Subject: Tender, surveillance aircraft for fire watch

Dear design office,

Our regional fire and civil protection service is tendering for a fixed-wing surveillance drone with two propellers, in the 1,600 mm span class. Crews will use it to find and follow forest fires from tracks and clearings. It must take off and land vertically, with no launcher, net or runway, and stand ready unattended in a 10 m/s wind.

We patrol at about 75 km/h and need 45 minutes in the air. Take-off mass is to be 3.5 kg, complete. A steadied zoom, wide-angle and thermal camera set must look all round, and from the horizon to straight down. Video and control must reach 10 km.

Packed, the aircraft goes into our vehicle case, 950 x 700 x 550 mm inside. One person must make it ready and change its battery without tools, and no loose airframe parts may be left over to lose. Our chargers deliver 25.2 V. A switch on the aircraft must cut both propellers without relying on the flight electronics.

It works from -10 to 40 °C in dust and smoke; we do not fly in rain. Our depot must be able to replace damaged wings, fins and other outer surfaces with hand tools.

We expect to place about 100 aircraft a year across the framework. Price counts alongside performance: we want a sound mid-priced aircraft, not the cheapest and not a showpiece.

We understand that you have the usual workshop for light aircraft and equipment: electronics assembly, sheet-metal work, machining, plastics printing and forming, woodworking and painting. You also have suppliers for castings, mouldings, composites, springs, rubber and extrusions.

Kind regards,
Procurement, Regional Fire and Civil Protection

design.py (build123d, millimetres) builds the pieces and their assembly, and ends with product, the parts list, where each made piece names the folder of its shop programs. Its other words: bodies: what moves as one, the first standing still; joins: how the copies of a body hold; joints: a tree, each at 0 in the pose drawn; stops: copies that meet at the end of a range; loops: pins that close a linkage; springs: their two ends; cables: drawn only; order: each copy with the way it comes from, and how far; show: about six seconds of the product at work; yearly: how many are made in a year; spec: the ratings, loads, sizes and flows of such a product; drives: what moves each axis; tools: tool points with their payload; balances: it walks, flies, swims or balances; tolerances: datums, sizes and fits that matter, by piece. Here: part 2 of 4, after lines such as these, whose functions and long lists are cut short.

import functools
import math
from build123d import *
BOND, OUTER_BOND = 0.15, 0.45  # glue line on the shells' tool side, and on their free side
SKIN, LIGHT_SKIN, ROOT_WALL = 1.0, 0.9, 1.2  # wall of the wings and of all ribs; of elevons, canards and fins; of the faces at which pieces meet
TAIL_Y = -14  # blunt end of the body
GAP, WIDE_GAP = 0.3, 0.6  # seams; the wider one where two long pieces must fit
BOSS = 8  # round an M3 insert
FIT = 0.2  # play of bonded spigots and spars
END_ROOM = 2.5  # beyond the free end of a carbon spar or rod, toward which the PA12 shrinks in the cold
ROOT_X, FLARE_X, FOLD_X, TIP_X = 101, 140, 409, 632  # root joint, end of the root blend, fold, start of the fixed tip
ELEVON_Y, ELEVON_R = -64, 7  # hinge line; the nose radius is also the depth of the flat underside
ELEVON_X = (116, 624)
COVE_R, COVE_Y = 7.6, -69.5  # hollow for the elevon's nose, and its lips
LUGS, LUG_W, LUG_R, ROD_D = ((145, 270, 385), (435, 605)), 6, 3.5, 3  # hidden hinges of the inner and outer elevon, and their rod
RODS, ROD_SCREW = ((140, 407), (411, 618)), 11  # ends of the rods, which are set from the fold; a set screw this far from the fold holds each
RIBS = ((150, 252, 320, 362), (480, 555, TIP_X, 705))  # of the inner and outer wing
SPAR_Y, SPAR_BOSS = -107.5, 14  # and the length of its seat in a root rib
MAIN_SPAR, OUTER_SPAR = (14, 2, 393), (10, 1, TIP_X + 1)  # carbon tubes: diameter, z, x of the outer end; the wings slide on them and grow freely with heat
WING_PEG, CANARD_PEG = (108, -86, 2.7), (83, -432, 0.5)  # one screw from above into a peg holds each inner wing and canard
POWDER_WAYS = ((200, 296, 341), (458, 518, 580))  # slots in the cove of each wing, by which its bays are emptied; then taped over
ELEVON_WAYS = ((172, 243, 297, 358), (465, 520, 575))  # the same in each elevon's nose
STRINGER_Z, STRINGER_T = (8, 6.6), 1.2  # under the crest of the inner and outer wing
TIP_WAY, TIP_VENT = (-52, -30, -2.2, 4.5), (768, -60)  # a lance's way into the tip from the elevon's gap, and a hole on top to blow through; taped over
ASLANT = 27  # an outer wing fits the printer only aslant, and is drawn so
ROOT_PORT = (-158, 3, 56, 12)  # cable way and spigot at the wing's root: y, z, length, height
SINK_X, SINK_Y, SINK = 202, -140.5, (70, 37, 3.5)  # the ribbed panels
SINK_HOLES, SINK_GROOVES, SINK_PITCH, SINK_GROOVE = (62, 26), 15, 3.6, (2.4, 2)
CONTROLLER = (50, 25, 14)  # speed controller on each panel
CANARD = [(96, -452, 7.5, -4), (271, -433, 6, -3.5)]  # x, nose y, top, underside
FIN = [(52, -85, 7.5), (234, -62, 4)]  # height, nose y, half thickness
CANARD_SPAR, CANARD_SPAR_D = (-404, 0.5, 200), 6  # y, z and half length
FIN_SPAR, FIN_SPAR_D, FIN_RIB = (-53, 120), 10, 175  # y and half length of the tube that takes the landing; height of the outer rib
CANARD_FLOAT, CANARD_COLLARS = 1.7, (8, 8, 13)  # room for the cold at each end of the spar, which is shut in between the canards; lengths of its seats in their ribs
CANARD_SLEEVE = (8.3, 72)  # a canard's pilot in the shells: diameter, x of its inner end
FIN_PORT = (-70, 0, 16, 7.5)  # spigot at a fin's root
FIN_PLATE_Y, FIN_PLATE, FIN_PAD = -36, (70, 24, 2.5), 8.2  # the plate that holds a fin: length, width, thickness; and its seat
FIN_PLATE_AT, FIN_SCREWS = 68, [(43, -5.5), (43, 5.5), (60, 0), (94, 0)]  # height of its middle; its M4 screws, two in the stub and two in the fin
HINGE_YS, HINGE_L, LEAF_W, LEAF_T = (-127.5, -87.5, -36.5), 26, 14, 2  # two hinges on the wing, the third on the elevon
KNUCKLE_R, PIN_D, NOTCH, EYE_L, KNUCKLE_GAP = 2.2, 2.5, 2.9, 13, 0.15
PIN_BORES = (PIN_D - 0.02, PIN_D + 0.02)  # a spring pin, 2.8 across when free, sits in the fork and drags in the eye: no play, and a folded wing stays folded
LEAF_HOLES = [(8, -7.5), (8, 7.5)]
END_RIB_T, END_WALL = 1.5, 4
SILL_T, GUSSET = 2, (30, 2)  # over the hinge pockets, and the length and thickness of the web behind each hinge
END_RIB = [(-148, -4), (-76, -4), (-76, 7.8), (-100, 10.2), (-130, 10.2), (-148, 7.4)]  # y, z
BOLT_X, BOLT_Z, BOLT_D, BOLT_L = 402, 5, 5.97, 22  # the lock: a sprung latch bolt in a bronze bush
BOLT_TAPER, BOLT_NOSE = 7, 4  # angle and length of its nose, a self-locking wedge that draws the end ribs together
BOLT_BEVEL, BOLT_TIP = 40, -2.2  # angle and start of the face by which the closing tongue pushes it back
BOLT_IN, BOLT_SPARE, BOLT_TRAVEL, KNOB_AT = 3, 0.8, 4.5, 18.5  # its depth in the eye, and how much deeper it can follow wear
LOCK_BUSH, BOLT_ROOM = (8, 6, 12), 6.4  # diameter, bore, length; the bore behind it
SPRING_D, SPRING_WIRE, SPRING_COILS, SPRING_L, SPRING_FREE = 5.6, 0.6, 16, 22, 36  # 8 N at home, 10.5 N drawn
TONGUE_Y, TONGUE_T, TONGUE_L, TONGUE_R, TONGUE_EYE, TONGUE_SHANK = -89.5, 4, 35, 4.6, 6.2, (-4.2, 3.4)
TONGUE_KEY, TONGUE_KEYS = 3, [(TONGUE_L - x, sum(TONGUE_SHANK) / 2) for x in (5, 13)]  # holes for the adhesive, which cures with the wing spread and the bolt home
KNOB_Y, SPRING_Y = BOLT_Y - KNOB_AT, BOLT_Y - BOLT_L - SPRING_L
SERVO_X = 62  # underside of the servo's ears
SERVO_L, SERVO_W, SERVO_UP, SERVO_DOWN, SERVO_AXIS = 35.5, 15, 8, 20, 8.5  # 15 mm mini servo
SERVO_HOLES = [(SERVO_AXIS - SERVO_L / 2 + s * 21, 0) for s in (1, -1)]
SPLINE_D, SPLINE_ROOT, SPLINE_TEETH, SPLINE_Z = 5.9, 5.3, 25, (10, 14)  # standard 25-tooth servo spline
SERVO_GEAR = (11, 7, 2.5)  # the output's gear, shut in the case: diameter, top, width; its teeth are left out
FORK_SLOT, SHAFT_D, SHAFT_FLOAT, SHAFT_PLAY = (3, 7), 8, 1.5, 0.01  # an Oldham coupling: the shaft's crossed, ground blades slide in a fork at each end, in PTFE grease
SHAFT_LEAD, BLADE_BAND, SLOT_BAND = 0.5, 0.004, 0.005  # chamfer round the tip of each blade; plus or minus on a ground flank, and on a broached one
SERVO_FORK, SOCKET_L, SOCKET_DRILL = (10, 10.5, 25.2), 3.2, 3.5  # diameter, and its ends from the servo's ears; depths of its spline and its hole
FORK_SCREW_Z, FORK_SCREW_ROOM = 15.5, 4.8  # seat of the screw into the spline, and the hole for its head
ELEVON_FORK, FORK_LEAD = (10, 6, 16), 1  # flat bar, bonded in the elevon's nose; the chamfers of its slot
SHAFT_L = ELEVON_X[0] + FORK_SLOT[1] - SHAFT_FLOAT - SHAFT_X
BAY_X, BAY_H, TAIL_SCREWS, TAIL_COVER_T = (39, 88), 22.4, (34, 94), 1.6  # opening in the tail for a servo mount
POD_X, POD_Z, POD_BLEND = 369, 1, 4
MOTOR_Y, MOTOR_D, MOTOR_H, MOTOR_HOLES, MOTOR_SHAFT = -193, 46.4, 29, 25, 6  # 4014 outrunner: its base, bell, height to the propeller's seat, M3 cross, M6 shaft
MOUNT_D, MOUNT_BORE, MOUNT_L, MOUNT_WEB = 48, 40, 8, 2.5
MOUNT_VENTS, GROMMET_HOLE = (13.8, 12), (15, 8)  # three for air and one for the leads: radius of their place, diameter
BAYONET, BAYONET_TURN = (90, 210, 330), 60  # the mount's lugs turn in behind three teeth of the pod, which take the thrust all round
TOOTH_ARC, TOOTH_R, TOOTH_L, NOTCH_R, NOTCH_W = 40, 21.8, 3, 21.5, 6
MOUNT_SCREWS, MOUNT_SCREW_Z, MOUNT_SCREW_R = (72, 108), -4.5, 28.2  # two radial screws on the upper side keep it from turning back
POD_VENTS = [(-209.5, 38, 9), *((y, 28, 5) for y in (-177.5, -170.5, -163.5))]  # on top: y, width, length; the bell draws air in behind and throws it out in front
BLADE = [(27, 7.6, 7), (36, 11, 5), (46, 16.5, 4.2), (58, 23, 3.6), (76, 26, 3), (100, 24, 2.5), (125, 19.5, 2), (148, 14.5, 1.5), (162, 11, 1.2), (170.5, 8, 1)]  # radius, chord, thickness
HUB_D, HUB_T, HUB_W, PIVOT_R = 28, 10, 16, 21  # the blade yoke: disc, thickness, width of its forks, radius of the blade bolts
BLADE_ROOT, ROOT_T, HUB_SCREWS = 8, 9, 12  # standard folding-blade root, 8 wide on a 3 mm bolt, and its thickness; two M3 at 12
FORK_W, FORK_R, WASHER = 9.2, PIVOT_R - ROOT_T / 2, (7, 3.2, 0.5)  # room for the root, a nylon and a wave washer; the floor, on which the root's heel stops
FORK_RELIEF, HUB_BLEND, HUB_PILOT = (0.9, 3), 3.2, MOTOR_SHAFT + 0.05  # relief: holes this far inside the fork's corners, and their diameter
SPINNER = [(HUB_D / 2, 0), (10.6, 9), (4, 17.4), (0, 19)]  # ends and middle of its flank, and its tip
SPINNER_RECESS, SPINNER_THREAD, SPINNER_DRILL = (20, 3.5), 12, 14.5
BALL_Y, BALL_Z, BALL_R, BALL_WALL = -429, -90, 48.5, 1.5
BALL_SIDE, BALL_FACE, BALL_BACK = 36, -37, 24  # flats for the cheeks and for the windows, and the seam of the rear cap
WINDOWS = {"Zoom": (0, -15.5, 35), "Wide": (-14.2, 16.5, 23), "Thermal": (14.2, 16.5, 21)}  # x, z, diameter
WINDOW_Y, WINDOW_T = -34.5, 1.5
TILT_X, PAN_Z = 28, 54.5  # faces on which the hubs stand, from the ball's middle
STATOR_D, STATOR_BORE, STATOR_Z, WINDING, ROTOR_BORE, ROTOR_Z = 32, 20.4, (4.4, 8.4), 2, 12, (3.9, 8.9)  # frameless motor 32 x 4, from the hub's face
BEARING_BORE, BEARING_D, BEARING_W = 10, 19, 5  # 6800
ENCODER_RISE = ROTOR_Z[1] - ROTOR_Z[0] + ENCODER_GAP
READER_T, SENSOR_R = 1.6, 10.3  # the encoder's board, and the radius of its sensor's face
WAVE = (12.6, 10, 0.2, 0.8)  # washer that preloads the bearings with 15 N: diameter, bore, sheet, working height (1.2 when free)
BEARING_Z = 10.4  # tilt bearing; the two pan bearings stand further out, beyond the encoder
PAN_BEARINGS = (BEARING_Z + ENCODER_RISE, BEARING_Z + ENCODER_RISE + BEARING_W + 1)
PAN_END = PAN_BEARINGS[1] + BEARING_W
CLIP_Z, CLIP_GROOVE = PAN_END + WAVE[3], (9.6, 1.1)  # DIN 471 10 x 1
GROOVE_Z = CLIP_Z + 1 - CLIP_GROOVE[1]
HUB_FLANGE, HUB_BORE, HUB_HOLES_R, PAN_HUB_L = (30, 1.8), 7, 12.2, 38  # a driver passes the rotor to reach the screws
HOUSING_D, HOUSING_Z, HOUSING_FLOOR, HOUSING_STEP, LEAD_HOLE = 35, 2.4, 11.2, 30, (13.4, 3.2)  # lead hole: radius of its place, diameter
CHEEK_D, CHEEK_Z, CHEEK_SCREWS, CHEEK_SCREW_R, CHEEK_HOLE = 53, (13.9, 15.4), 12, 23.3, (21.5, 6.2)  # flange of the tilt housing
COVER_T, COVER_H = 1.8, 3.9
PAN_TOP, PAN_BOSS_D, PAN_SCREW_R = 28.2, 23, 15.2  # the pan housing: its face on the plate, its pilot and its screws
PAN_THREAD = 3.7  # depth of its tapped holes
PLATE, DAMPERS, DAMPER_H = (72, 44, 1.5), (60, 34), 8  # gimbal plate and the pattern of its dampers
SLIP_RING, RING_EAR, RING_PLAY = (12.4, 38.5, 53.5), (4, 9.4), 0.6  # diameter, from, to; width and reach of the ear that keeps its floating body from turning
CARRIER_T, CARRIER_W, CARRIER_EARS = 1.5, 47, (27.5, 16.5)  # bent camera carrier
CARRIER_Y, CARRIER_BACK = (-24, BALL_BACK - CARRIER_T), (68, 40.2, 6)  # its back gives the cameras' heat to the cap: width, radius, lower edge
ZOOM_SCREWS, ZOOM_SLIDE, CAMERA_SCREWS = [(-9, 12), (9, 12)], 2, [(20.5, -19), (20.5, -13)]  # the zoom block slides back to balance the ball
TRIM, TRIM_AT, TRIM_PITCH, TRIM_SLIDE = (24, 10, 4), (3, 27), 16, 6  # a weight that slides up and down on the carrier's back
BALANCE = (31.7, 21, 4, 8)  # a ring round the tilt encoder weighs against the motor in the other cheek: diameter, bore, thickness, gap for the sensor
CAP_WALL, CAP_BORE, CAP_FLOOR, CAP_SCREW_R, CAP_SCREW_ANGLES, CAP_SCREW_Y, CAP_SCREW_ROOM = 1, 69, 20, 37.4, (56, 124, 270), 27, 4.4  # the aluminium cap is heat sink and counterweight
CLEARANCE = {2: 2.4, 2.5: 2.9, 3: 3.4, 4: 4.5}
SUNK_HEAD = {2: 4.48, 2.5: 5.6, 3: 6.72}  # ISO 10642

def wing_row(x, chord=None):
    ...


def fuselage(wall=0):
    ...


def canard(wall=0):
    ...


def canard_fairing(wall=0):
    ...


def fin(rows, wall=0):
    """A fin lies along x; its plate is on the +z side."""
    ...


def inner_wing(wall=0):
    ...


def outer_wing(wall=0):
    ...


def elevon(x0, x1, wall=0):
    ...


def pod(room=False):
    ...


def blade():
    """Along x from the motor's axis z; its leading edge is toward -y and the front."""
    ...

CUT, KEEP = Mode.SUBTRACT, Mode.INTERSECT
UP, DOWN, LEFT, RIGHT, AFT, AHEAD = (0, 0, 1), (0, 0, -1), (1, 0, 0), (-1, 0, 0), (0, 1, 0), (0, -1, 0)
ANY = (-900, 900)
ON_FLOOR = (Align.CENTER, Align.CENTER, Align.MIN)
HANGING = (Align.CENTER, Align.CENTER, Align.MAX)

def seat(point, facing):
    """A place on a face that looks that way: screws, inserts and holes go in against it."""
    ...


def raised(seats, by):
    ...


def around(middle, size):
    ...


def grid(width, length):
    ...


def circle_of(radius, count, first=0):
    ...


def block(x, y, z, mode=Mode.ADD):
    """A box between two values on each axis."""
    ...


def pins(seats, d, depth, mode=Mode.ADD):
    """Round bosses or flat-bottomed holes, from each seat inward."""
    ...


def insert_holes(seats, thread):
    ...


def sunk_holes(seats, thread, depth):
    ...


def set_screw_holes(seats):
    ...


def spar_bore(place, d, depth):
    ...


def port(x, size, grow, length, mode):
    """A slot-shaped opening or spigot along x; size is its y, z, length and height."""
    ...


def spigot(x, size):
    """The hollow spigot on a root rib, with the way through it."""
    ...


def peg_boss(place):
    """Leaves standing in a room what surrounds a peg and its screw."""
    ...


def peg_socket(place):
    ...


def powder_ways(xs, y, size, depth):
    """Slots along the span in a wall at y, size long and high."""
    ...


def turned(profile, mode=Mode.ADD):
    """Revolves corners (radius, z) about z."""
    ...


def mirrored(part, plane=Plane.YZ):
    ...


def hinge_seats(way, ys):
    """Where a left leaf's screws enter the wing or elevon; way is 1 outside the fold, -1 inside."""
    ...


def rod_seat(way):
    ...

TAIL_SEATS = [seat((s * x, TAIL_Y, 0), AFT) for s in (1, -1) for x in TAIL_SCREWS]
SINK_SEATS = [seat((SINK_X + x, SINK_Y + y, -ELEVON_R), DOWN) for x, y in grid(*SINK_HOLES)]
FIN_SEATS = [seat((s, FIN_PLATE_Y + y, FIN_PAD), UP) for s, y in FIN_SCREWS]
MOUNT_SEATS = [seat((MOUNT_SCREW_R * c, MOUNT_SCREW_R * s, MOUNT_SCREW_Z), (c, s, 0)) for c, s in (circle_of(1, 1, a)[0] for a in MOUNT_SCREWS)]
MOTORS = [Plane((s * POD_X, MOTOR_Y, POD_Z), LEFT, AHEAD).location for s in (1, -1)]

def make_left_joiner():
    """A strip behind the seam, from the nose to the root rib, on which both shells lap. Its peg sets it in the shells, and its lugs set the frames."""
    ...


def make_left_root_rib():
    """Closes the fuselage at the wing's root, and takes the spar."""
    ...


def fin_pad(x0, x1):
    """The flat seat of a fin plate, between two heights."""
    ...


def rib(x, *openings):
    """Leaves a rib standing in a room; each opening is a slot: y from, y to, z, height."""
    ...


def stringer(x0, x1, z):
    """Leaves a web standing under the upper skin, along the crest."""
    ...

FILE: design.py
def cove(x0, x1, lugs):
    """The hollow for an elevon's nose, and the lugs that reach into it."""
    block((x0, x1), (COVE_Y, 5), ANY, CUT)
    pins([seat((x1, ELEVON_Y, 0), LEFT)], 2 * COVE_R, x1 - x0, CUT)
    with BuildSketch(*[Plane.YZ.offset(x - LUG_W / 2) for x in lugs]) as eyes:
        with Locations((ELEVON_Y, 0)):
            Circle(LUG_R)
            Rectangle(COVE_R + 0.6, 3.2, align=(Align.MAX, Align.CENTER))
            Circle((ROD_D + GAP) / 2, mode=CUT)
    extrude(eyes.sketch, amount=LUG_W)


def leaf_pockets(way, ys):
    for y in ys:
        block((FOLD_X, FOLD_X + way * (LEAF_W + FIT)), around(y, HINGE_L + 2 * FIT), (-12, LEAF_T - ELEVON_R), CUT)
    pins([seat((FOLD_X, y + HINGE_L / 2 + FIT, -ELEVON_R), AFT) for y in ys], 2 * KNUCKLE_R + 1, HINGE_L + 2 * FIT, CUT)
    insert_holes(hinge_seats(way, ys), 2.5)


def fold_end(way):
    """A wing's end at the fold: its seam, the recess of the end rib and the hinge pockets."""
    block((FOLD_X - way, FOLD_X + way * GAP), ANY, ANY, CUT)
    with BuildSketch(Plane.YZ.offset(FOLD_X)) as recess:
        Polygon(*END_RIB, align=None)
        offset(amount=0.15, kind=Kind.INTERSECTION)
    extrude(recess.sketch, amount=END_RIB_T, dir=(way, 0, 0), mode=CUT)
    leaf_pockets(way, HINGE_YS[:2])


def hard_point(way):
    """Leaves standing in a wing's room: the end wall, the sill and webs for the hinges, and the block round the lock's tongue."""
    block((FOLD_X - way, FOLD_X + way * END_WALL), ANY, ANY, CUT)
    block((FOLD_X, FOLD_X + way * (LEAF_W + 4)), (HINGE_YS[0] - HINGE_L / 2 - 1.5, 0), (-9, LEAF_T - ELEVON_R + SILL_T), CUT)
    pins(hinge_seats(way, HINGE_YS[:2]), 7, 6, CUT)
    for y in HINGE_YS[:2]:
        block((FOLD_X, FOLD_X + way * GUSSET[0]), around(y, GUSSET[1]), ANY, CUT)
    block((FOLD_X, BOLT_X + way * ((TONGUE_L + WIDE_GAP if way > 0 else TONGUE_R) + 2)), around(TONGUE_Y + TONGUE_T / 2, TONGUE_T + 3.6), ANY, CUT)


WEB_Y = ELEVON_Y - COVE_R - SKIN


@functools.cache
def make_left_inner_wing():
    d, z, end = MAIN_SPAR
    with BuildPart() as room:
        add(inner_wing(SKIN))
        block((ROOT_X + ROOT_WALL, 900), (-300, WEB_Y), ANY, KEEP)
        for x in RIBS[0]:
            rib(x, (wing_row(x)[1] + 18, SPAR_Y - 13, 2.5, 10), (SPAR_Y + 12, WEB_Y - 5, 1.5, 9))
        pins([seat((x + 7, SPAR_Y, z), LEFT) for x in (ROOT_X, *RIBS[0])], d + 2.6, 7, CUT)  # spar collars
        pins([seat((FOLD_X, SPAR_Y, z), LEFT)], d + 2.6, FOLD_X - RIBS[0][-1], CUT)
        stringer(ROOT_X, FOLD_X, STRINGER_Z[0])
        hard_point(-1)
        block((BOLT_X - LOCK_BUSH[0] / 2 - 1.2, FOLD_X), (SPRING_Y - 2, 0), (-0.2, 30), CUT)  # holds the lock
        peg_boss(WING_PEG)
        pins(SINK_SEATS, 6.5, 5, CUT)
        add(pod(True))
        with BuildSketch(Plane(MOTORS[0])):  # teeth of the bayonet
            for angle in BAYONET:
                Polygon((0, 0), *(circle_of(30, 1, side)[0] for side in around(angle, TOOTH_ARC)), align=None)
            Circle(TOOTH_R, mode=CUT)
        extrude(amount=TOOTH_L, mode=CUT)
    with BuildPart() as wing:
        add(pod())
        sunk_holes([MOTORS[0] * place for place in MOUNT_SEATS], 3, 5)
        add(inner_wing())
        fillet(wing.edges(Select.NEW), POD_BLEND)
        add(room.part, mode=CUT)
        pins([seat((BOLT_X, ELEVON_Y, BOLT_Z), AFT)], LOCK_BUSH[0] + 2.2, ELEVON_Y - TONGUE_Y - TONGUE_T)  # a blister over the lock's bore
        cove(ROOT_X - 1, FOLD_X + 1, LUGS[0])
        powder_ways(POWDER_WAYS[0], WEB_Y, (24, 6), 2.5)
        peg_socket(WING_PEG)
        fold_end(-1)
        spigot(ROOT_X, ROOT_PORT)
        spar_bore(seat((ROOT_X, SPAR_Y, z), RIGHT), d, end - ROOT_X + END_ROOM)
        block(around(SINK_X, CONTROLLER[0] + 3), around(SINK_Y, CONTROLLER[1] + 2), (-9, -5), CUT)
        insert_holes(SINK_SEATS, 2)
        with BuildSketch(Plane.XY.offset(14)):
            for y, wide, long in POD_VENTS:
                with Locations((POD_X, y)):
                    RectangleRounded(wide, long, 2)
        extrude(amount=20, mode=CUT)
        for d, y in ((LOCK_BUSH[0] + 0.1, TONGUE_Y - FIT - LOCK_BUSH[2]), (BOLT_ROOM, SPRING_Y)):  # seat of the lock's bush, and room for its spring
            pins([seat((BOLT_X, ELEVON_Y, BOLT_Z), AFT)], d, ELEVON_Y - y, CUT)
        block((BOLT_X - TONGUE_R - 0.6, FOLD_X), (TONGUE_Y - FIT, TONGUE_Y + TONGUE_T + FIT), (BOLT_Z - TONGUE_R - 0.5, 20), CUT)
        with BuildSketch(Plane.XY.offset(BOLT_Z)):  # slot of the lock's knob
            with Locations((BOLT_X, KNOB_Y + (BOLT_SPARE - BOLT_TRAVEL) / 2)):
                SlotOverall(BOLT_TRAVEL + BOLT_SPARE + 3, CLEARANCE[3], rotation=90)
        extrude(amount=10, mode=CUT)
    return wing.part


@functools.cache
def make_left_outer_wing():
    d, z, end = OUTER_SPAR
    with BuildPart() as room:
        add(outer_wing(SKIN))
        block((0, TIP_X + SKIN), (WEB_Y, 5), ANY, CUT)
        for x in RIBS[1][:2]:
            rib(x, (wing_row(x)[1] + 10, SPAR_Y - 10, 0.5, 7), (SPAR_Y + 10, WEB_Y - 4, 1, 9))
        rib(RIBS[1][2], (SPAR_Y + 10, WEB_Y - 4, 1, 8))
        rib(RIBS[1][3], (-106, -56, 0.5, 7), TIP_WAY)
        pins([seat((x + SKIN, SPAR_Y, z), LEFT) for x in RIBS[1][:3]], d + 2.6, 9, CUT)
        pins([seat((FOLD_X, SPAR_Y, z), RIGHT)], d + 2.6, GUSSET[0], CUT)
        stringer(FOLD_X, TIP_X, STRINGER_Z[1])
        hard_point(1)
    with BuildPart() as wing:
        add(outer_wing())
        add(room.part, mode=CUT)
        cove(FOLD_X - 1, TIP_X, LUGS[1])
        fold_end(1)
        spar_bore(seat((FOLD_X + END_RIB_T, SPAR_Y, z), RIGHT), d, end - FOLD_X)
        block((FOLD_X, BOLT_X + TONGUE_L + WIDE_GAP), around(TONGUE_Y + TONGUE_T / 2, TONGUE_T + FIT), (BOLT_Z + TONGUE_SHANK[0] - GAP, BOLT_Z + TONGUE_SHANK[1] + GAP), CUT)  # the tongue finds its own place
        pins([seat((FOLD_X, y, 4), RIGHT) for y in (-138, -120, -96)], 5, 6, CUT)  # let the powder out
        powder_ways(POWDER_WAYS[1], WEB_Y, (24, 6), 2.5)
        y0, y1, level, high = TIP_WAY
        port(TIP_X - 1, ((y0 + y1) / 2, level, y1 - y0, high), 0, 3, CUT)
        pins([Pos(*TIP_VENT, 9)], 5, 8, CUT)
    with BuildPart() as aslant:
        add(wing.part, rotation=(0, 0, ASLANT))
    return aslant.part


def elevon_half(x0, x1, lugs, way):
    """way is 1 for the half outside the fold, -1 for the driven half inside it."""
    with BuildPart() as room:
        add(elevon(x0 + SKIN, x1 - SKIN, LIGHT_SKIN))
        for x in lugs:
            rib(x, (-54, -28, -1.5, 4.5))
            block(around(x, LUG_W + 6), (-80, ELEVON_Y + LUG_R + 2), ANY, CUT)
        block((FOLD_X, FOLD_X + way * (LEAF_W + 1.5)), around(HINGE_YS[2], HINGE_L + 3), ANY, CUT)
        pins([rod_seat(way) * Pos(0, 0, 1)], 7, 2 * ELEVON_R, CUT)
        if way < 0:
            block((x0, x0 + ELEVON_FORK[2] + 2), (-80, ELEVON_Y + ELEVON_FORK[0] / 2 + 2.5), ANY, CUT)
    with BuildPart() as half:
        add(elevon(x0, x1))
        block(ANY, (-2, 5), ANY, CUT)  # clear of the ground when the aircraft stands
        add(room.part, mode=CUT)
        for k, x in enumerate(lugs[::way]):  # the lug next to the fold locates it; the others have room
            with BuildSketch(Plane.YZ.offset(x)) as notch:
                with Locations((ELEVON_Y, 0)):
                    Circle(LUG_R + 0.5)
                    Polygon((0, -LUG_R - 0.4), (0, LUG_R + 0.4), (-2.8, LUG_R + 0.4), (-9, 11), (-9, -11), (-2.8, -LUG_R - 0.4), align=None)
            extrude(notch.sketch, amount=LUG_W / 2 + (WIDE_GAP if k else GAP), both=True, mode=CUT)
        start, end = RODS[way > 0]
        pins([seat((FOLD_X, ELEVON_Y, 0), (-way, 0, 0))], ROD_D + FIT, (end - FOLD_X if way > 0 else FOLD_X - start) + END_ROOM, CUT)
        pins([seat((FOLD_X, ELEVON_Y, 0), (-way, 0, 0))], 9, 3, CUT)  # lets the powder out, and pliers in to draw the rod
        pins([rod_seat(way) * Pos(0, 0, 1)], 3, 1, CUT)
        set_screw_holes([rod_seat(way)])
        leaf_pockets(way, HINGE_YS[2:])
        powder_ways(ELEVON_WAYS[way > 0], ELEVON_Y - ELEVON_R, (24, 3.5), 2.5)
        if way < 0:  # seat of the fork, and room for the drive shaft's blade to slide
            wide, thick, long = ELEVON_FORK
            block((x0 - 1, x0 + long), around(ELEVON_Y, wide + FIT), around(0, thick + FIT), CUT)
            block((x0 - 1, x0 + FORK_SLOT[1]), around(ELEVON_Y, FORK_SLOT[0] + 2 * FIT), around(0, SHAFT_D + 2), CUT)
    return half.part


@functools.cache
def make_left_inner_elevon():
    return elevon_half(ELEVON_X[0], FOLD_X - GAP, LUGS[0], -1)


@functools.cache
def make_left_outer_elevon():
    return elevon_half(FOLD_X + GAP, ELEVON_X[1], LUGS[1], 1)


@functools.cache
def make_left_canard():
    """Its root is a saddle that lies on the fuselage's side, with a sleeve that goes through it and a socket for the peg."""
    (x0, *_), (x1, *_) = CANARD
    y, z, end = CANARD_SPAR
    ribs = (x0 + 4, (x0 + end) / 2, end + CANARD_FLOAT)
    with BuildPart() as room:
        add([canard(LIGHT_SKIN), canard_fairing(LIGHT_SKIN)])
        block((0, x1 - 2), ANY, ANY, KEEP)
        for x, collar in zip(ribs, CANARD_COLLARS):
            rib(x, (y - 28, y - 8, 1.2, 5))
            pins([seat((x + SKIN, y, z), LEFT)], CANARD_SLEEVE[0], collar, CUT)
        peg_boss(CANARD_PEG)
    with BuildPart() as surface:
        add([canard(), canard_fairing()])
        add(fuselage(-OUTER_BOND), mode=CUT)
        add(room.part, mode=CUT)
        pins([seat((x0, y, z), LEFT)], CANARD_SLEEVE[0], x0 - CANARD_SLEEVE[1])
        pins([seat((0, y, z), RIGHT)], CANARD_SPAR_D + FIT, ribs[-1], CUT)
        peg_socket(CANARD_PEG)
    return surface.part


@functools.cache
def make_fin():
    (s0, *_), (s1, *_) = FIN
    y, end = FIN_SPAR
    with BuildPart() as room:
        add(fin(FIN, LIGHT_SKIN))
        block((s0 + ROOT_WALL, s1 - 2), ANY, ANY, KEEP)
        rib(end - 2, (y + 9, y + 27, 0, 4.5))
        rib(FIN_RIB, (y - 5, y + 25, 0, 4.5))
        pins([seat((s, y, 0), LEFT) for s in (s0 + 12, end - 1)], FIN_SPAR_D + 2.6, 12, CUT)
        pins(FIN_SEATS[2:], BOSS + 1, 2 * FIN_PAD, CUT)
    with BuildPart() as surface:
        add(fin(FIN))
        add(fin_pad(s0, s1))
        add(room.part, mode=CUT)
        spigot(s0, FIN_PORT)
        spar_bore(seat((s0, y, 0), RIGHT), FIN_SPAR_D, end - s0 + 2)
        insert_holes(FIN_SEATS[2:], 4)
    return surface.part


def make_right_joiner():
    return mirrored(make_left_joiner())


def make_right_root_rib():
    return mirrored(make_left_root_rib())


def make_right_inner_wing():
    return mirrored(make_left_inner_wing())


def make_right_outer_wing():
    return mirrored(make_left_outer_wing())


def make_right_inner_elevon():
    return mirrored(make_left_inner_elevon())


def make_right_outer_elevon():
    return mirrored(make_left_outer_elevon())


def make_right_canard():
    return mirrored(make_left_canard())


# ---- Fold fittings
def leaf_section():
    with BuildSketch(Plane.XZ) as section:
        Rectangle(LEAF_W, LEAF_T, align=(Align.MIN, Align.MIN))
        Circle(KNUCKLE_R)
    return section.sketch


def hinge_leaf(eye):
    """Its pin lies along y in the plane of its outer face, z = 0. An eye leaf has the middle knuckle, a fork leaf the outer two."""
    with BuildPart() as leaf:
        extrude(leaf_section(), amount=HINGE_L / 2, both=True)
        pins([seat((0, HINGE_L / 2, 0), AFT)], PIN_BORES[eye], HINGE_L, CUT)
        with BuildSketch():
            with Locations(*[(NOTCH - 5, s * (EYE_L + KNUCKLE_GAP / 2)) for s in ((1, -1) if eye else (0,))]):
                Rectangle(10, EYE_L + KNUCKLE_GAP)
        extrude(amount=5, both=True, mode=CUT)
        sunk_holes([seat((x, y, 0), DOWN) for x, y in LEAF_HOLES], 2.5, LEAF_T)
    return leaf.part


def make_eye_leaf():
    return hinge_leaf(True)


def make_fork_leaf():
    return hinge_leaf(False)


def make_end_rib():
    """Drawn flat: its x is the wing's y, its y the wing's z."""
    with BuildPart() as plate:
        with BuildSketch() as flat:
            Polygon(*END_RIB, align=None)
            fillet(flat.vertices().filter_by(lambda v: v.Y < 0), 1)
            with Locations((TONGUE_Y + TONGUE_T / 2, BOLT_Z - TONGUE_R - 0.5)):
                Rectangle(TONGUE_T + 2 * FIT, 20, align=(Align.CENTER, Align.MIN), mode=CUT)
            with Locations((-133, 1.5), (-106, 1.5)):
                SlotOverall(21, 5, mode=CUT)
        extrude(amount=END_RIB_T)
    return plate.part


WEDGE, BEVEL = math.tan(math.radians(BOLT_TAPER)), math.tan(math.radians(BOLT_BEVEL))
SWING = Vector(BOLT_Z + ELEVON_R, FOLD_X - BOLT_X).normalized()  # the way that the eye goes as the wing begins to fold
EYE_OFFSET = TONGUE_EYE / 2 * math.hypot(1, WEDGE) - BOLT_D / 2 + (BOLT_NOSE - BOLT_IN) * WEDGE
EYE = seat(SWING * EYE_OFFSET + (0, 0, TONGUE_T), Vector(UP) - SWING * WEDGE)  # off centre and aslant, so that the wedge bears along its far wall


def tongue_outline():
    """About the bolt's axis; x is the wing's, y is up."""
    with BuildSketch() as flat:
        with Locations(SWING * (EYE_OFFSET + WEDGE * TONGUE_T / 2)):
            Circle(TONGUE_R)
        with Locations((1, TONGUE_SHANK[0])):
            Rectangle(TONGUE_L - 1, TONGUE_SHANK[1] - TONGUE_SHANK[0], align=(Align.MIN, Align.MIN))
        with Locations(*TONGUE_KEYS):
            Circle(TONGUE_KEY / 2, mode=CUT)
    return flat.sketch


@functools.cache
def make_left_lock_tongue():
    with BuildPart() as tongue:
        extrude(tongue_outline(), amount=TONGUE_T)
        pins(raised([EYE], 1), TONGUE_EYE, TONGUE_T + 2, CUT)
    return tongue.part


def make_right_lock_tongue():
    return mirrored(make_left_lock_tongue())


BOLT_PROFILE = [(0, 0), (BOLT_D / 2 - 0.3, 0), (BOLT_D / 2, 0.3), (BOLT_D / 2, BOLT_L - BOLT_NOSE), (BOLT_D / 2 - BOLT_NOSE * WEDGE, BOLT_L), (0, BOLT_L)]


def make_lock_bolt():
    with BuildPart() as bolt:
        turned(BOLT_PROFILE)
        with BuildSketch(Plane.XZ):
            Polygon((BOLT_TIP, BOLT_L), (BOLT_TIP + BOLT_D, BOLT_L - BOLT_D * BEVEL), (BOLT_TIP + BOLT_D, BOLT_L), align=None)
        extrude(amount=BOLT_D, both=True, mode=CUT)
        pins([seat((0, BOLT_D, BOLT_L - KNOB_AT), AFT)], 3, 2 * BOLT_D, CUT)  # M3 for the knob
    return bolt.part


def make_lock_spring():
    return tube(SPRING_D, SPRING_D - 2 * SPRING_WIRE, SPRING_L)


def make_fin_plate():
    with BuildPart() as plate:
        with BuildSketch():
            SlotOverall(*FIN_PLATE[:2])
            with Locations(((FIN_SCREWS[2][0] + FIN_SCREWS[3][0]) / 2 - FIN_PLATE_AT, 0)):
                SlotOverall(23, 11, mode=CUT)
            with Locations(*[(s - FIN_PLATE_AT, y) for s, y in FIN_SCREWS]):
                Circle(CLEARANCE[4] / 2, mode=CUT)
        extrude(amount=FIN_PLATE[2])
    return plate.part


# ---- Elevon drive
def spline_corners(grow=0):
    tips, roots = circle_of(SPLINE_D / 2 + grow, SPLINE_TEETH), circle_of(SPLINE_ROOT / 2 + grow, SPLINE_TEETH, 180 / SPLINE_TEETH)
    return [corner for pair in zip(tips, roots) for corner in pair]


SHAFT_PROFILE = [(0, 0), (SHAFT_D / 2 - SHAFT_LEAD, 0), (SHAFT_D / 2, SHAFT_LEAD), (SHAFT_D / 2, SHAFT_L - SHAFT_LEAD), (SHAFT_D / 2 - SHAFT_LEAD, SHAFT_L), (0, SHAFT_L)]
SHAFT_FLAT = (FORK_SLOT[0] - SHAFT_PLAY) / 2
SERVO = Plane((SERVO_X, ELEVON_Y, 0), AHEAD, LEFT).location
SERVO_SEATS = [SERVO * Pos(x, y, 0) for x, y in SERVO_HOLES]


def make_drive_shaft():
    with BuildPart() as shaft:
        turned(SHAFT_PROFILE)
        for end in (Plane.YZ, Plane((0, 0, SHAFT_L), LEFT, AFT)):
            with BuildSketch(end) as flanks:  # what is cut away beside a blade
                Polygon((SHAFT_FLAT - SHAFT_LEAD, 0), (SHAFT_D, 0), (SHAFT_D, FORK_SLOT[1]), (SHAFT_FLAT, FORK_SLOT[1]), (SHAFT_FLAT, SHAFT_LEAD), align=None)
                mirror(about=Plane.YZ)
            extrude(flanks.sketch, amount=SHAFT_D, both=True, mode=CUT)
    return shaft.part


def make_servo_fork():
    """Its slot lies fore and aft, so that the servo's drawer slides off the shaft."""
    d, z0, z1 = SERVO_FORK
    with BuildPart() as fork:
        turned([(CLEARANCE[2.5] / 2, z0 + SOCKET_DRILL), (SPLINE_ROOT / 2, z0 + SOCKET_DRILL), (SPLINE_ROOT / 2, z0), (d / 2 - 0.3, z0), (d / 2, z0 + 0.3), (d / 2, z1 - 0.3), (d / 2 - 0.3, z1),
                (FORK_SCREW_ROOM / 2, z1), (FORK_SCREW_ROOM / 2, FORK_SCREW_Z), (CLEARANCE[2.5] / 2, FORK_SCREW_Z)])
        with BuildSketch(Plane.XY.offset(z0)):
            Polygon(*spline_corners(0.01), align=None)  # for the 25-tooth servo spline
        extrude(amount=SOCKET_L, mode=CUT)
        block(ANY, around(0, FORK_SLOT[0]), (z1 - FORK_SLOT[1], z1), CUT)
    return fork.part


def make_elevon_fork():
    with BuildPart() as fork:
        Box(*ELEVON_FORK, align=HANGING)
        Box(FORK_SLOT[0], 2 * ELEVON_FORK[1], FORK_SLOT[1], align=HANGING, mode=CUT)
        chamfer(fork.edges().filter_by(Axis.Y).group_by(Axis.Z)[-1].sort_by(Axis.X)[1:3], FORK_LEAD)  # finds the blade as the wing slides home
    return fork.part


def make_servo_mount():
    """A drawer that slides into the tail."""
    front, high = ELEVON_Y - SERVO_HOLES[0][0] - 4, around(0, BAY_H - 2 * FIT)
    with BuildPart() as mount:
        with BuildSketch(Plane.XZ.offset(-TAIL_Y)):
            with Locations((sum(TAIL_SCREWS) / 2, 0)):
                RectangleRounded(TAIL_SCREWS[1] - TAIL_SCREWS[0] + 9, BAY_H + 4, 3)
        extrude(amount=-TAIL_COVER_T)
        block((BAY_X[0] + FIT, BAY_X[1] - FIT), (TAIL_Y - 1, TAIL_Y), high)  # pilot
        block((SERVO_X - 4.5, SERVO_X), (front, TAIL_Y), high)
        with BuildSketch(Plane.XY.offset(high[0]), Plane.XY.offset(high[1] - 1.2)):
            Polygon((BAY_X[0] + FIT, TAIL_Y - 1), (SERVO_X - 4.5, front + 10), (SERVO_X - 4.5, TAIL_Y - 1), align=None)  # gussets
        extrude(amount=1.2)
        with Locations(SERVO * Pos(SERVO_AXIS - SERVO_L / 2, 0, 0)):
            Box(SERVO_L + 0.5, SERVO_W + 0.5, 12, mode=CUT)
        insert_holes(SERVO_SEATS, 2)
        pins([place * Pos(0, 0, 3) for place in TAIL_SEATS[:2]], CLEARANCE[3], 5, CUT)
    return mount.part


def make_servo_case():
    mid = SERVO_AXIS - SERVO_L / 2
    with BuildPart() as case:
        with BuildSketch(Plane.XY.offset(-SERVO_DOWN)):
            with Locations((mid, 0)):
                RectangleRounded(SERVO_L, SERVO_W, 1)
        extrude(amount=SERVO_UP + SERVO_DOWN)
        with BuildSketch():
            with Locations((mid, 0)):
                RectangleRounded(48, SERVO_W, 1.5)
            with Locations(*SERVO_HOLES):
                Circle(CLEARANCE[2] / 2, mode=CUT)
        extrude(amount=2)
        pins([Pos(0, 0, SPLINE_Z[0])], 12, 3)
        pins([Pos(0, 0, SPLINE_Z[0])], SPLINE_ROOT + 0.1, 6, CUT)
        pins([Pos(0, 0, SERVO_GEAR[1] + 0.05)], SERVO_GEAR[0] + 0.1, SERVO_GEAR[2] + 0.1, CUT)
    return case.part


def make_servo_output():
    with BuildPart() as output:
        pins([Pos(0, 0, SPLINE_Z[1])], SPLINE_ROOT - 0.04, 9.9)
        pins([Pos(0, 0, SERVO_GEAR[1])], SERVO_GEAR[0], SERVO_GEAR[2])
        with BuildSketch(Plane.XY.offset(SPLINE_Z[0] + 0.2)):
            Polygon(*spline_corners(), align=None)
        extrude(amount=SPLINE_Z[1] - SPLINE_Z[0] - 0.7)
        pins([Pos(0, 0, SPLINE_Z[1])], 2.5, 6, CUT)  # M2.5
    return output.part


# ---- Propeller drive
MOUNT_OUTSIDE = [(MOUNT_D / 2 - 0.5, -MOUNT_L), (MOUNT_D / 2, -MOUNT_L + 0.5), (MOUNT_D / 2, -0.3), (MOUNT_D / 2 - 0.3, 0)]
MOUNT_INSIDE = [(6, 0), (6, -MOUNT_WEB), (MOUNT_BORE / 2, -MOUNT_WEB), (MOUNT_BORE / 2, -MOUNT_L)]
MOTOR_SCREWS, VENTS = circle_of(MOTOR_HOLES / 2, 4, 45), circle_of(MOUNT_VENTS[0], 4)[:3]
NOTCHES = [around(angle - BAYONET_TURN, TOOTH_ARC) for angle in BAYONET]

def make_motor_mount():
    with BuildPart() as mount:
        turned(MOUNT_OUTSIDE + MOUNT_INSIDE)
        with BuildSketch():  # notches that pass the pod's teeth
            for start_, end in NOTCHES:
                SlotArc(Edge.make_circle(NOTCH_R + NOTCH_W / 2, start_angle=start_, end_angle=end), NOTCH_W)
        extrude(amount=-MOUNT_L, mode=CUT)
        with Locations(*MOTOR_SCREWS):
            Hole(CLEARANCE[3] / 2)
        with Locations(*VENTS):
            Hole(MOUNT_VENTS[1] / 2)
        with Locations((0, -GROMMET_HOLE[0])):
            Hole(GROMMET_HOLE[1] / 2)
        pins(MOUNT_SEATS, 3, MOUNT_SCREW_R - MOUNT_BORE / 2 + 0.2, CUT)  # M3
    return mount.part


def make_grommet():
    r = GROMMET_HOLE[1] / 2
    with BuildPart() as grommet:
        turned([(r - 1.1, 0.8), (r + 0.6, 0.8), (r + 0.6, 0), (r, 0), (r, -MOUNT_WEB), (r + 0.6, -MOUNT_WEB), (r + 0.6, -MOUNT_WEB - 0.8), (r - 1.1, -MOUNT_WEB - 0.8)])
    return grommet.part


def make_motor_base():
    with BuildPart() as base:
        with BuildSketch() as cross:
            Circle(20)
            with PolarLocations(16.5, 4):
                Circle(7.5, mode=CUT)
            fillet(cross.vertices(), 0.5)
        extrude(amount=4)
        Cylinder(8, MOTOR_H - 7.5, align=ON_FLOOR)  # bearing tube
        with Locations(*MOTOR_SCREWS):
            Hole(1.5)
        Hole(MOTOR_SHAFT / 2 + 0.05)
    return base.part


def make_motor_stator():
    with BuildPart() as stator:
        turned([(8, 7), (11, 7), (11, 4.6), (19, 4.6), (19, 7), (20, 7), (20, 21), (19, 21), (19, 24), (11, 24), (11, 21), (8, 21)])
        with PolarLocations(17, 12, 15):
            Box(11, 1.6, 2 * MOTOR_H, mode=CUT)  # between the twelve coils
    return stator.part


def make_motor_bell():
    r, shaft = MOTOR_D / 2, MOTOR_SHAFT / 2
    with BuildPart() as bell:
        turned([(0, 0.5), (shaft, 0.5), (shaft, MOTOR_H - 7.4), (9, MOTOR_H - 7.4), (9, MOTOR_H - 3.5), (20.3, MOTOR_H - 4.3), (20.3, 4.5), (r, 4.5), (r, MOTOR_H - 4), (r - 2, MOTOR_H - 2.2),
                (9, MOTOR_H - 0.6), (9, MOTOR_H), (shaft, MOTOR_H), (shaft, MOTOR_H + HUB_T + 10.4), (shaft - 0.6, MOTOR_H + HUB_T + 11), (0, MOTOR_H + HUB_T + 11)])
        with Locations((0, 0, MOTOR_H - 6.3)):
            with PolarLocations(r - 1, 8):
                Box(6, 12, 3.2, mode=CUT)  # slots above the magnets, which work as a fan
        pins([Pos(x, 0, MOTOR_H) for x in around(0, HUB_SCREWS)], 3, 5.5, CUT)
    return bell.part


BLADE_BOLTS = [seat((s * PIVOT_R, s * HUB_W / 2, HUB_T / 2), (0, s, 0)) for s in (1, -1)]
RELIEFS = grid(2 * (FORK_R + FORK_RELIEF[0]), FORK_W - 2 * FORK_RELIEF[0])
ROOT_SHIFT = WASHER[2] + (BLADE_ROOT - FORK_W) / 2  # the wave washer presses the root against the nylon one


def make_blade_yoke():
    with BuildPart() as yoke:
        with BuildSketch(Plane.XZ):
            with Locations((0, HUB_T / 2)):
                SlotCenterToCenter(2 * PIVOT_R, HUB_T)
        extrude(amount=HUB_W / 2, both=True)
        Cylinder(HUB_D / 2, HUB_T, align=ON_FLOOR)
        fillet(yoke.edges().filter_by(Axis.Z).filter_by(lambda e: abs(abs(e.center().Y) - HUB_W / 2) < 0.01), HUB_BLEND)
        with BuildSketch():
            with GridLocations(2 * FORK_R + 20, 0, 2, 1):
                Rectangle(20, FORK_W)
            with Locations(*RELIEFS):
                Circle(FORK_RELIEF[1] / 2)
            with GridLocations(HUB_SCREWS, 0, 2, 1):
                Circle(CLEARANCE[3] / 2)
            Circle(HUB_PILOT / 2)
        extrude(amount=HUB_T, mode=CUT)
        sunk_holes(BLADE_BOLTS, 3, HUB_W / 2)
        pins(BLADE_BOLTS, 3, HUB_W, CUT)  # M3 in the far cheek
    return yoke.part


def make_spinner():
    base, flank, shoulder, tip = SPINNER
    r, deep = SPINNER_RECESS[0] / 2, SPINNER_RECESS[1]
    with BuildPart() as spinner:
        with BuildSketch(Plane.XZ):
            with BuildLine():
                ThreePointArc(base, flank, shoulder)
                TangentArc(tip, shoulder, tangent=(1, 0))
                Polyline(tip, (0, SPINNER_DRILL + 1.5), (2.5, SPINNER_DRILL), (2.5, SPINNER_THREAD), (MOTOR_SHAFT / 2, SPINNER_THREAD), (MOTOR_SHAFT / 2, deep), (r, deep), (r, 0), base)
            make_face()
        revolve(axis=Axis.Z)
    return spinner.part


@functools.cache
def make_left_blade():
    with BuildPart() as whole:
        with BuildSketch(Plane.XZ) as root:  # round in front, where it folds; the square heel keeps it off the wing
            with Locations((FORK_R, HUB_T / 2)):
                Rectangle(BLADE[0][0] + 1 - FORK_R, ROOT_T, align=(Align.MIN, Align.CENTER))
            fillet(root.vertices().group_by(Axis.X)[0].sort_by(Axis.Y)[-1], 5)
            with Locations((PIVOT_R, HUB_T / 2)):
                Circle(1.55, mode=CUT)
        extrude(amount=BLADE_ROOT / 2, both=True)
        add(blade())
    return whole.part


def make_right_blade():
    return mirrored(make_left_blade(), Plane.XZ)


def make_heat_sink():
    """z = 0 lies on the wing, and the ribs stand toward +z."""
    with BuildPart() as sink:
        with BuildSketch():
            RectangleRounded(*SINK[:2], 2)
        extrude(amount=SINK[2])
        with Locations((0, 0, SINK[2])):
            with GridLocations(SINK_PITCH, 0, SINK_GROOVES, 1):
                Box(SINK_GROOVE[0], SINK[1] + 2, SINK_GROOVE[1], align=HANGING, mode=CUT)
        sunk_holes([Pos(x, y, SINK[2]) for x, y in grid(*SINK_HOLES)], 2, SINK[2])
    return sink.part


# ---- Gimbal. The drives' pieces stand on z = 0, the face that carries the hub; their leads leave toward +x.
SEAT_R, ROTOR_R, BORE_R = BEARING_BORE / 2 - 0.01, ROTOR_BORE / 2 - 0.015, HUB_BORE / 2  # the inner rings slide on with retaining compound, which sets while wave washers press them
HUB_SEATS = [Pos(x, y, 0) for x, y in circle_of(HUB_HOLES_R, 3, 90)]
CHEEK_SEATS = [Pos(x, y, CHEEK_Z[0]) for x, y in circle_of(CHEEK_SCREW_R, CHEEK_SCREWS, 180 / CHEEK_SCREWS)]
PAN_SCREWS, PAN_LEADS = circle_of(PAN_SCREW_R, 4, 45), circle_of(LEAD_HOLE[0], 2)  # the leads: of the motor, of the encoder
SIDES = [Plane((s * TILT_X, 0, 0), UP, (s, 0, 0)).location for s in (-1, 1)]  # motor side, opposite the heavier small camera; encoder side
PAN_SEAT = Pos(0, 0, PAN_Z)
CARRIER_SEATS = [seat((s * CARRIER_EARS[0], CARRIER_Y[1], CARRIER_EARS[1]), AFT) for s in (1, -1)]
CAP_SCREWS = [circle_of(CAP_SCREW_R, 1, angle)[0] for angle in CAP_SCREW_ANGLES]
CAP_SEATS = [seat((x, CARRIER_Y[1] if z > 0 else BALL_BACK, z), AFT) for x, z in CAP_SCREWS]  # the upper two clamp the carrier to the cap
ON_CAP = Plane((0, 0, 0), LEFT, AFT).location
TRIM_SEATS = [seat((x, BALL_BACK, TRIM_AT[1]), AFT) for x in around(TRIM_AT[0], TRIM_PITCH)]


def hub_outside(shoulder, end):
    flange, thick = HUB_FLANGE[0] / 2, HUB_FLANGE[1]
    return [(SEAT_R - 0.3, -1), (SEAT_R, -0.7), (SEAT_R, 0), (flange, 0), (flange, thick), (ROTOR_R + 0.5, thick), (ROTOR_R + 0.5, ROTOR_Z[0]), (ROTOR_R, ROTOR_Z[0]),
            (ROTOR_R, shoulder - 0.3), (ROTOR_R - 0.3, shoulder), (SEAT_R, shoulder), (SEAT_R, end - 0.3), (SEAT_R - 0.3, end)]


TILT_HUB, PAN_HUB = hub_outside(BEARING_Z - WAVE[3], CHEEK_Z[1] - 0.4), hub_outside(PAN_BEARINGS[0], PAN_HUB_L)


def hub(outside, groove=False):
    with BuildPart() as shaft:
        turned([*outside, (BORE_R, outside[-1][1]), (BORE_R, outside[0][1])])
        if groove:
            turned([(CLIP_GROOVE[0] / 2, GROOVE_Z), (SEAT_R + 1, GROOVE_Z), (SEAT_R + 1, GROOVE_Z + CLIP_GROOVE[1]), (CLIP_GROOVE[0] / 2, GROOVE_Z + CLIP_GROOVE[1])], CUT)
        with Locations(*[place * Pos(0, 0, HUB_FLANGE[1]) for place in HUB_SEATS]):
            CounterSinkHole(CLEARANCE[2] / 2, SUNK_HEAD[2] / 2, HUB_FLANGE[1], 90)
    return shaft.part


def make_tilt_hub():
    return hub(TILT_HUB)


def make_pan_hub():
    return hub(PAN_HUB, True)


def stator_room(floor):
    """The inside of a housing from its floor to its mouth: room for the windings, and the stator's seat."""
    r = STATOR_D / 2 + 0.025
    return [(HOUSING_STEP / 2, floor), (HOUSING_STEP / 2, STATOR_Z[1]), (r, STATOR_Z[1]), (r, HOUSING_Z + 0.3), (r + 0.3, HOUSING_Z)]


LIP_R, RACE_R, BODY_R = BEARING_D / 2 - 1, (BEARING_D - 0.01) / 2, HOUSING_D / 2  # the outer rings are pressed in on the bench, each on its own rim
TILT_OUTSIDE = [(BODY_R - 0.3, HOUSING_Z), (BODY_R, HOUSING_Z + 0.3), (BODY_R, CHEEK_Z[0]), (CHEEK_D / 2, CHEEK_Z[0]), (CHEEK_D / 2, CHEEK_Z[1])]
TILT_RACE = [(RACE_R + 0.3, CHEEK_Z[1]), (RACE_R, CHEEK_Z[1] - 0.3), (RACE_R, BEARING_Z), (LIP_R, BEARING_Z)]
TILT_BOSS_R, TILT_BOSS_Z = LIP_R + 2.3, BEARING_Z - 0.9
REBATE_R, REBATE_Z = SENSOR_R - FIT, HOUSING_FLOOR - READER_T + FIT  # in the rim of the bearing's boss, to clear the encoder's sensor
TILT_ROOM = [(LIP_R, TILT_BOSS_Z), (REBATE_R, TILT_BOSS_Z), (REBATE_R, REBATE_Z), (TILT_BOSS_R, REBATE_Z), (TILT_BOSS_R, HOUSING_FLOOR), *stator_room(HOUSING_FLOOR)]
PAN_OUTSIDE = [(BODY_R - 0.3, HOUSING_Z), (BODY_R, HOUSING_Z + 0.3), (BODY_R, PAN_TOP), (PAN_BOSS_D / 2, PAN_TOP), (PAN_BOSS_D / 2, PAN_END - 0.3), (PAN_BOSS_D / 2 - 0.3, PAN_END)]
PAN_RACE = [(RACE_R + 0.3, PAN_END), (RACE_R, PAN_END - 0.3), (RACE_R, PAN_BEARINGS[1]), (LIP_R, PAN_BEARINGS[1])]
PAN_FLOOR = HOUSING_FLOOR + ENCODER_RISE
PAN_ROOM = [(LIP_R, PAN_BEARINGS[1] - 1), (RACE_R, PAN_BEARINGS[1] - 1), (RACE_R, PAN_FLOOR + 0.3), (RACE_R + 0.3, PAN_FLOOR), *stator_room(PAN_FLOOR)]


def make_tilt_housing():
    with BuildPart() as housing:
        turned(TILT_OUTSIDE + TILT_RACE + TILT_ROOM)
        with Locations(*CHEEK_SEATS):
            Hole(CLEARANCE[2] / 2)
        for r, d in (LEAD_HOLE, CHEEK_HOLE):
            pins([Pos(r, 0, CHEEK_Z[1])], d, CHEEK_Z[1] - HOUSING_FLOOR, CUT)
    return housing.part


def make_pan_housing():
    with BuildPart() as housing:
        turned(PAN_OUTSIDE + PAN_RACE + PAN_ROOM)
        pins([Pos(x, y, PAN_TOP) for x, y in PAN_SCREWS], 2, PAN_THREAD, CUT)  # M2
        pins([Pos(x, y, PAN_TOP) for x, y in PAN_SCREWS], 1.6, PAN_THREAD + 1, CUT)
        pins([Pos(x, y, PAN_TOP) for x, y in PAN_LEADS], LEAD_HOLE[1], PAN_TOP - PAN_FLOOR, CUT)
    return housing.part


def make_cheek_cover():
    z, r = CHEEK_Z[1], CHEEK_D / 2
    with BuildPart() as cover:
        turned([(0, z), (r, z), (r, z + COVER_T - 0.5), (r - 0.5, z + COVER_T), (20.6, z + COVER_T), (18.5, z + COVER_H), (0, z + COVER_H)])
        with BuildSketch(Plane.XY.offset(z)):  # a blister over the leads
            with Locations((18, 0)):
                SlotOverall(14, 6.4)
        extrude(amount=COVER_H)
        with BuildSketch(Plane.XY.offset(z)):
            Circle(LIP_R - 1)
            with Locations((12, 0)):
                SlotOverall(23.6, 4)
        extrude(amount=COVER_H - 1, mode=CUT)
        sunk_holes([place * Pos(0, 0, z + COVER_T - CHEEK_Z[0]) for place in CHEEK_SEATS], 2, COVER_T)
    return cover.part


def make_gimbal_yoke():
    inner, outer, band = BALL_SIDE + 0.6, TILT_X + CHEEK_Z[0], (BALL_R + 0.9, BALL_R + 4.6)
    with BuildPart() as swept:  # what the ball sweeps
        Sphere(band[0], rotation=(0, 90, 0))
        block((-inner, inner), ANY, ANY, KEEP)
    with BuildPart() as yoke:
        Sphere(band[1], rotation=(90, 0, 180))
        block((-outer, outer), (-12, 12), (0, 99), KEEP)
        pins([PAN_SEAT], HUB_FLANGE[0] + 1, 8)
        add(swept.part, mode=CUT)
        with Locations(*[side * Pos(0, 0, inner - TILT_X) for side in SIDES]):
            Cone(30.5, CHEEK_D / 2 + 0.5, outer - inner, align=ON_FLOOR)
        pins([side * Pos(0, 0, CHEEK_Z[0]) for side in SIDES], HOUSING_D + FIT, 8, CUT)
        with BuildSketch(Plane.XZ):  # groove for the leads, from the pan hub down to each cheek
            Circle(PAN_Z + 3)
            Circle(band[0] + 1.1, mode=CUT)
            with GridLocations(2 * outer, 0, 2, 1):
                Rectangle(7, 80)
            with Locations((0, CHEEK_HOLE[0] - 2.5)):
                Rectangle(200, 100, align=(Align.CENTER, Align.MAX), mode=CUT)
        extrude(amount=1.5, both=True, mode=CUT)
        pins([PAN_SEAT], BEARING_BORE + FIT, 1.5, CUT)
        insert_holes([PAN_SEAT * place for place in HUB_SEATS] + [side * place for side in SIDES for place in CHEEK_SEATS], 2)
    return yoke.part


def ball(wall, y0, y1):
    Sphere(BALL_R - wall, rotation=(0, 90, 0))
    block(around(0, 2 * (BALL_SIDE - wall)), (y0, y1), ANY, KEEP)


def make_ball_front():
    cups = [side * Pos(0, 0, 12) for side in SIDES]
    faces = {name: seat((x, BALL_FACE, z), AHEAD) for name, (x, z, d) in WINDOWS.items()}
    with BuildPart() as room:
        ball(BALL_WALL, BALL_FACE + BALL_WALL, 99)
        pins(cups, HOUSING_D + 2 + 2 * BALL_WALL, 12 + BALL_WALL, CUT)
        pins([side * place for side in SIDES for place in HUB_SEATS], 6.5, 4.2, CUT)
        pins(CARRIER_SEATS, 6.5, 13.5, CUT)
        for place, (x, z) in zip(CAP_SEATS, CAP_SCREWS):  # bosses, each tied to the wall
            pins([place, Pos(0.12 * x, 0, 0.12 * z) * place], 6.5, 8, CUT)
    with BuildPart() as shell:
        ball(0, BALL_FACE, BALL_BACK)
        add(room.part, mode=CUT)
        pins(cups, HOUSING_D + 2, 12, CUT)
        pins(SIDES, BEARING_BORE + FIT, 6, CUT)
        for name, (x, z, d) in WINDOWS.items():
            pins([faces[name]], d + 2.6, WINDOW_Y - BALL_FACE + 1.2)
        for name, (x, z, d) in WINDOWS.items():
            pins([faces[name]], d + 0.4, WINDOW_Y - BALL_FACE, CUT)
            pins([faces[name]], d - 3, 8, CUT)
        insert_holes([side * place for side in SIDES for place in HUB_SEATS] + CARRIER_SEATS + CAP_SEATS, 2)
        pins(CAP_SEATS, CLEARANCE[2], 6.5, CUT)
    return shell.part


CAP_R, HOLLOW_R = math.sqrt(BALL_R ** 2 - BALL_BACK ** 2), BALL_R - CAP_WALL
CAP_HOLLOW = [(CAP_BORE / 2, BALL_BACK), *((r, math.sqrt(HOLLOW_R ** 2 - r ** 2)) for r in (CAP_BORE / 2, CAP_FLOOR / 2))]


def make_ball_cap():
    """The rear of the ball, turned about z."""
    rim, wall, floor = CAP_HOLLOW
    with BuildPart() as cap:
        with BuildSketch(Plane.XZ):
            with BuildLine():
                RadiusArc((0, BALL_R), (CAP_R, BALL_BACK), BALL_R)
                Polyline((CAP_R, BALL_BACK), rim, wall)
                RadiusArc(floor, wall, HOLLOW_R)
                Polyline(floor, (0, floor[1]), (0, BALL_R))
            make_face()
        revolve(axis=Axis.Z)
        block(around(0, 2 * BALL_SIDE), ANY, ANY, KEEP)
        with Locations(*[(x, -z, BALL_R) for x, z in CAP_SCREWS]):
            CounterBoreHole(CLEARANCE[2] / 2, CAP_SCREW_ROOM / 2, BALL_R - CAP_SCREW_Y, BALL_R)
    return cap.part


CARRIER_NOTCH = (7, 9)  # width and depth of the ways for the leads


def make_camera_carrier():
    (front, back), (wide, radius, low), t = CARRIER_Y, CARRIER_BACK, CARRIER_T
    with BuildPart() as carrier:
        with BuildSketch(Plane.YZ) as angle:
            Polygon((front, 0), (back + t, 0), (back + t, low), (back, low), (back, t), (front, t), align=None)
            fillet(angle.vertices().sort_by_distance((back + t, 0, 0))[0], 2 * t)
            fillet(angle.vertices().sort_by_distance((back, t, 0))[0], t)
        extrude(amount=CARRIER_W / 2, both=True)
        with BuildSketch(Plane.XZ.offset(-back)):
            Circle(radius)
            with Locations((0, low)):
                Rectangle(wide, radius, align=(Align.CENTER, Align.MIN), mode=KEEP)
            with Locations(*[(x, TRIM_AT[1]) for x in around(TRIM_AT[0], TRIM_PITCH)]):
                SlotCenterToCenter(TRIM_SLIDE, CLEARANCE[2], rotation=90, mode=CUT)
        extrude(amount=-t)
        pins(raised(CARRIER_SEATS + CAP_SEATS[:2], t), CLEARANCE[2], t, CUT)
        with BuildSketch():
            with Locations(*[(x, y + ZOOM_SLIDE / 2) for x, y in ZOOM_SCREWS]):
                SlotCenterToCenter(ZOOM_SLIDE, CLEARANCE[2], rotation=90)
            with Locations(*[(s * x, y) for s in (1, -1) for x, y in CAMERA_SCREWS]):
                Circle(CLEARANCE[2] / 2)
            with GridLocations(CARRIER_W, 0, 2, 1):
                Rectangle(2 * CARRIER_NOTCH[1], CARRIER_NOTCH[0])
        extrude(amount=t, mode=CUT)
    return carrier.part


def make_trim_weight():
    with BuildPart() as weight:
        slab(TRIM, 1)
        with GridLocations(TRIM_PITCH, 0, 2, 1):
            Hole(1)  # M2
    return weight.part


def make_balance_ring():
    d, bore, thick, gap = BALANCE
    with BuildPart() as ring:
        with BuildSketch():
            Circle(d / 2)
            Circle(bore / 2, mode=CUT)
            Rectangle(d, gap, align=(Align.MIN, Align.CENTER), mode=CUT)
        extrude(amount=thick)
    return ring.part


def make_gimbal_plate():
    with BuildPart() as plate:
        with BuildSketch():
            RectangleRounded(*PLATE[:2], 5)
            Circle(PAN_BOSS_D / 2 + 0.15, mode=CUT)
            with Locations(*grid(*DAMPERS)):
                Circle(CLEARANCE[3] / 2, mode=CUT)
            with Locations(*PAN_SCREWS):
                Circle(CLEARANCE[2] / 2, mode=CUT)
            with Locations(*PAN_LEADS):
                SlotOverall(9, 5, mode=CUT)  # ways for the pan drive's leads
            with GridLocations(54, 0, 2, 1):
                SlotOverall(22, 10, rotation=90, mode=CUT)
        extrude(amount=PLATE[2])
    return plate.part


def make_slip_ring_cap():
    z, r, hole, roof = PAN_TOP + PLATE[2], PAN_BOSS_D / 2 + 0.15, SLIP_RING[0] / 2 + RING_PLAY, SLIP_RING[1] + 1
    with BuildPart() as cap:
        turned([(r, z), (BODY_R + 1, z), (BODY_R + 1, z + 1.5), (r + 1.2, z + 1.5), (r + 1.2, roof + 2), (hole, roof + 2), (hole, roof), (r, roof)])
        block(around(0, RING_EAR[0] + RING_PLAY), (0, RING_EAR[1] + RING_PLAY), (roof, roof + 2), CUT)
        pins([Pos(x, y, z + 1.5) for x, y in PAN_SCREWS], CLEARANCE[2], 1.5, CUT)
        for s in (1, -1):
            block((s * (r - 1), s * 20), (-2.5, 2.5), (z, z + 7), CUT)  # ways for the pan drive's leads
    return cap.part


def make_gimbal_stator():
    (z0, z1), r = STATOR_Z, STATOR_BORE / 2
    with BuildPart() as stator:
        turned([(r, z0), (r + 1.1, z0), (r + 1.1, z0 - WINDING), (14.6, z0 - WINDING), (14.6, z0), (STATOR_D / 2, z0), (STATOR_D / 2, z1), (14.6, z1), (14.6, z1 + WINDING), (r + 1.1, z1 + WINDING), (r + 1.1, z1), (r, z1)])
        with PolarLocations(r, 12, 15):
            Box(5, 1, 30, mode=CUT)  # slot mouths
    return stator.part


def make_gimbal_rotor():
    with BuildPart() as rotor:
        add(make_encoder_ring())
        with PolarLocations(STATOR_BORE / 2, 14):
            Box(4, 0.5, 30, mode=CUT)  # between the fourteen magnets
    return rotor.part


def make_encoder_ring():
    with BuildPart() as ring:
        pins([Pos(0, 0, ROTOR_Z[1])], STATOR_BORE - 0.8, ROTOR_Z[1] - ROTOR_Z[0])
        Hole(ROTOR_BORE / 2)
    return ring.part


def make_encoder_reader():
    with BuildPart() as reader:
        pins([Pos(0, 0, HOUSING_FLOOR)], HOUSING_STEP - 0.1, READER_T)
        Hole(11.3)
        block((10, 16), (-2, 2), ANY, CUT)  # way for the motor's lead
        block((-13.5, -SENSOR_R), (-2.5, 2.5), (HOUSING_FLOOR - 4.6, HOUSING_FLOOR - READER_T))  # the sensor
    return reader.part


def make_slip_ring_body():
    d, z0, z1 = SLIP_RING
    with BuildPart() as body:
        pins([Pos(0, 0, z1)], d, z1 - z0)
        block(around(0, RING_EAR[0]), (0, RING_EAR[1]), (z0, z0 + 4))
        pins([Pos(0, 0, z1 - 2)], HUB_BORE + 0.05, z1 - z0, CUT)
    return body.part


def make_slip_ring_rotor():
    with BuildPart() as rotor:
        pins([Pos(0, 0, SLIP_RING[2] - 2.1)], HUB_BORE - 0.05, SLIP_RING[2] - 2.1 - (PAN_HUB_L - 5))
    return rotor.part


def camera(name, x, y, z, screws):
    """A camera's block and its lens, in the ball's coordinates."""
    at, high, d = WINDOWS[name]
    with BuildPart() as unit:
        block(x, y, z)
        pins([seat((at, WINDOW_Y + 0.5, high), AHEAD)], d - 4, y[0] - WINDOW_Y)
        pins([seat((at, WINDOW_Y + 0.5, high), AHEAD)], d - 9, 1.5, CUT)
        pins(screws, 2, 4.5, CUT)
    return unit.part


def small_camera(name):
    at, high, d = WINDOWS[name]
    return camera(name, around(at, 18.6), (-22, -10), (CARRIER_T, high + 10), [seat((math.copysign(x, at), y, CARRIER_T), DOWN) for x, y in CAMERA_SCREWS])


def make_zoom_camera():
    return camera("Zoom", (-16, 16), (-23, 17), (-31, 0), [Pos(x, y, 0) for x, y in ZOOM_SCREWS])


def make_wide_camera():
    return small_camera("Wide")


def make_thermal_camera():
    return small_camera("Thermal")
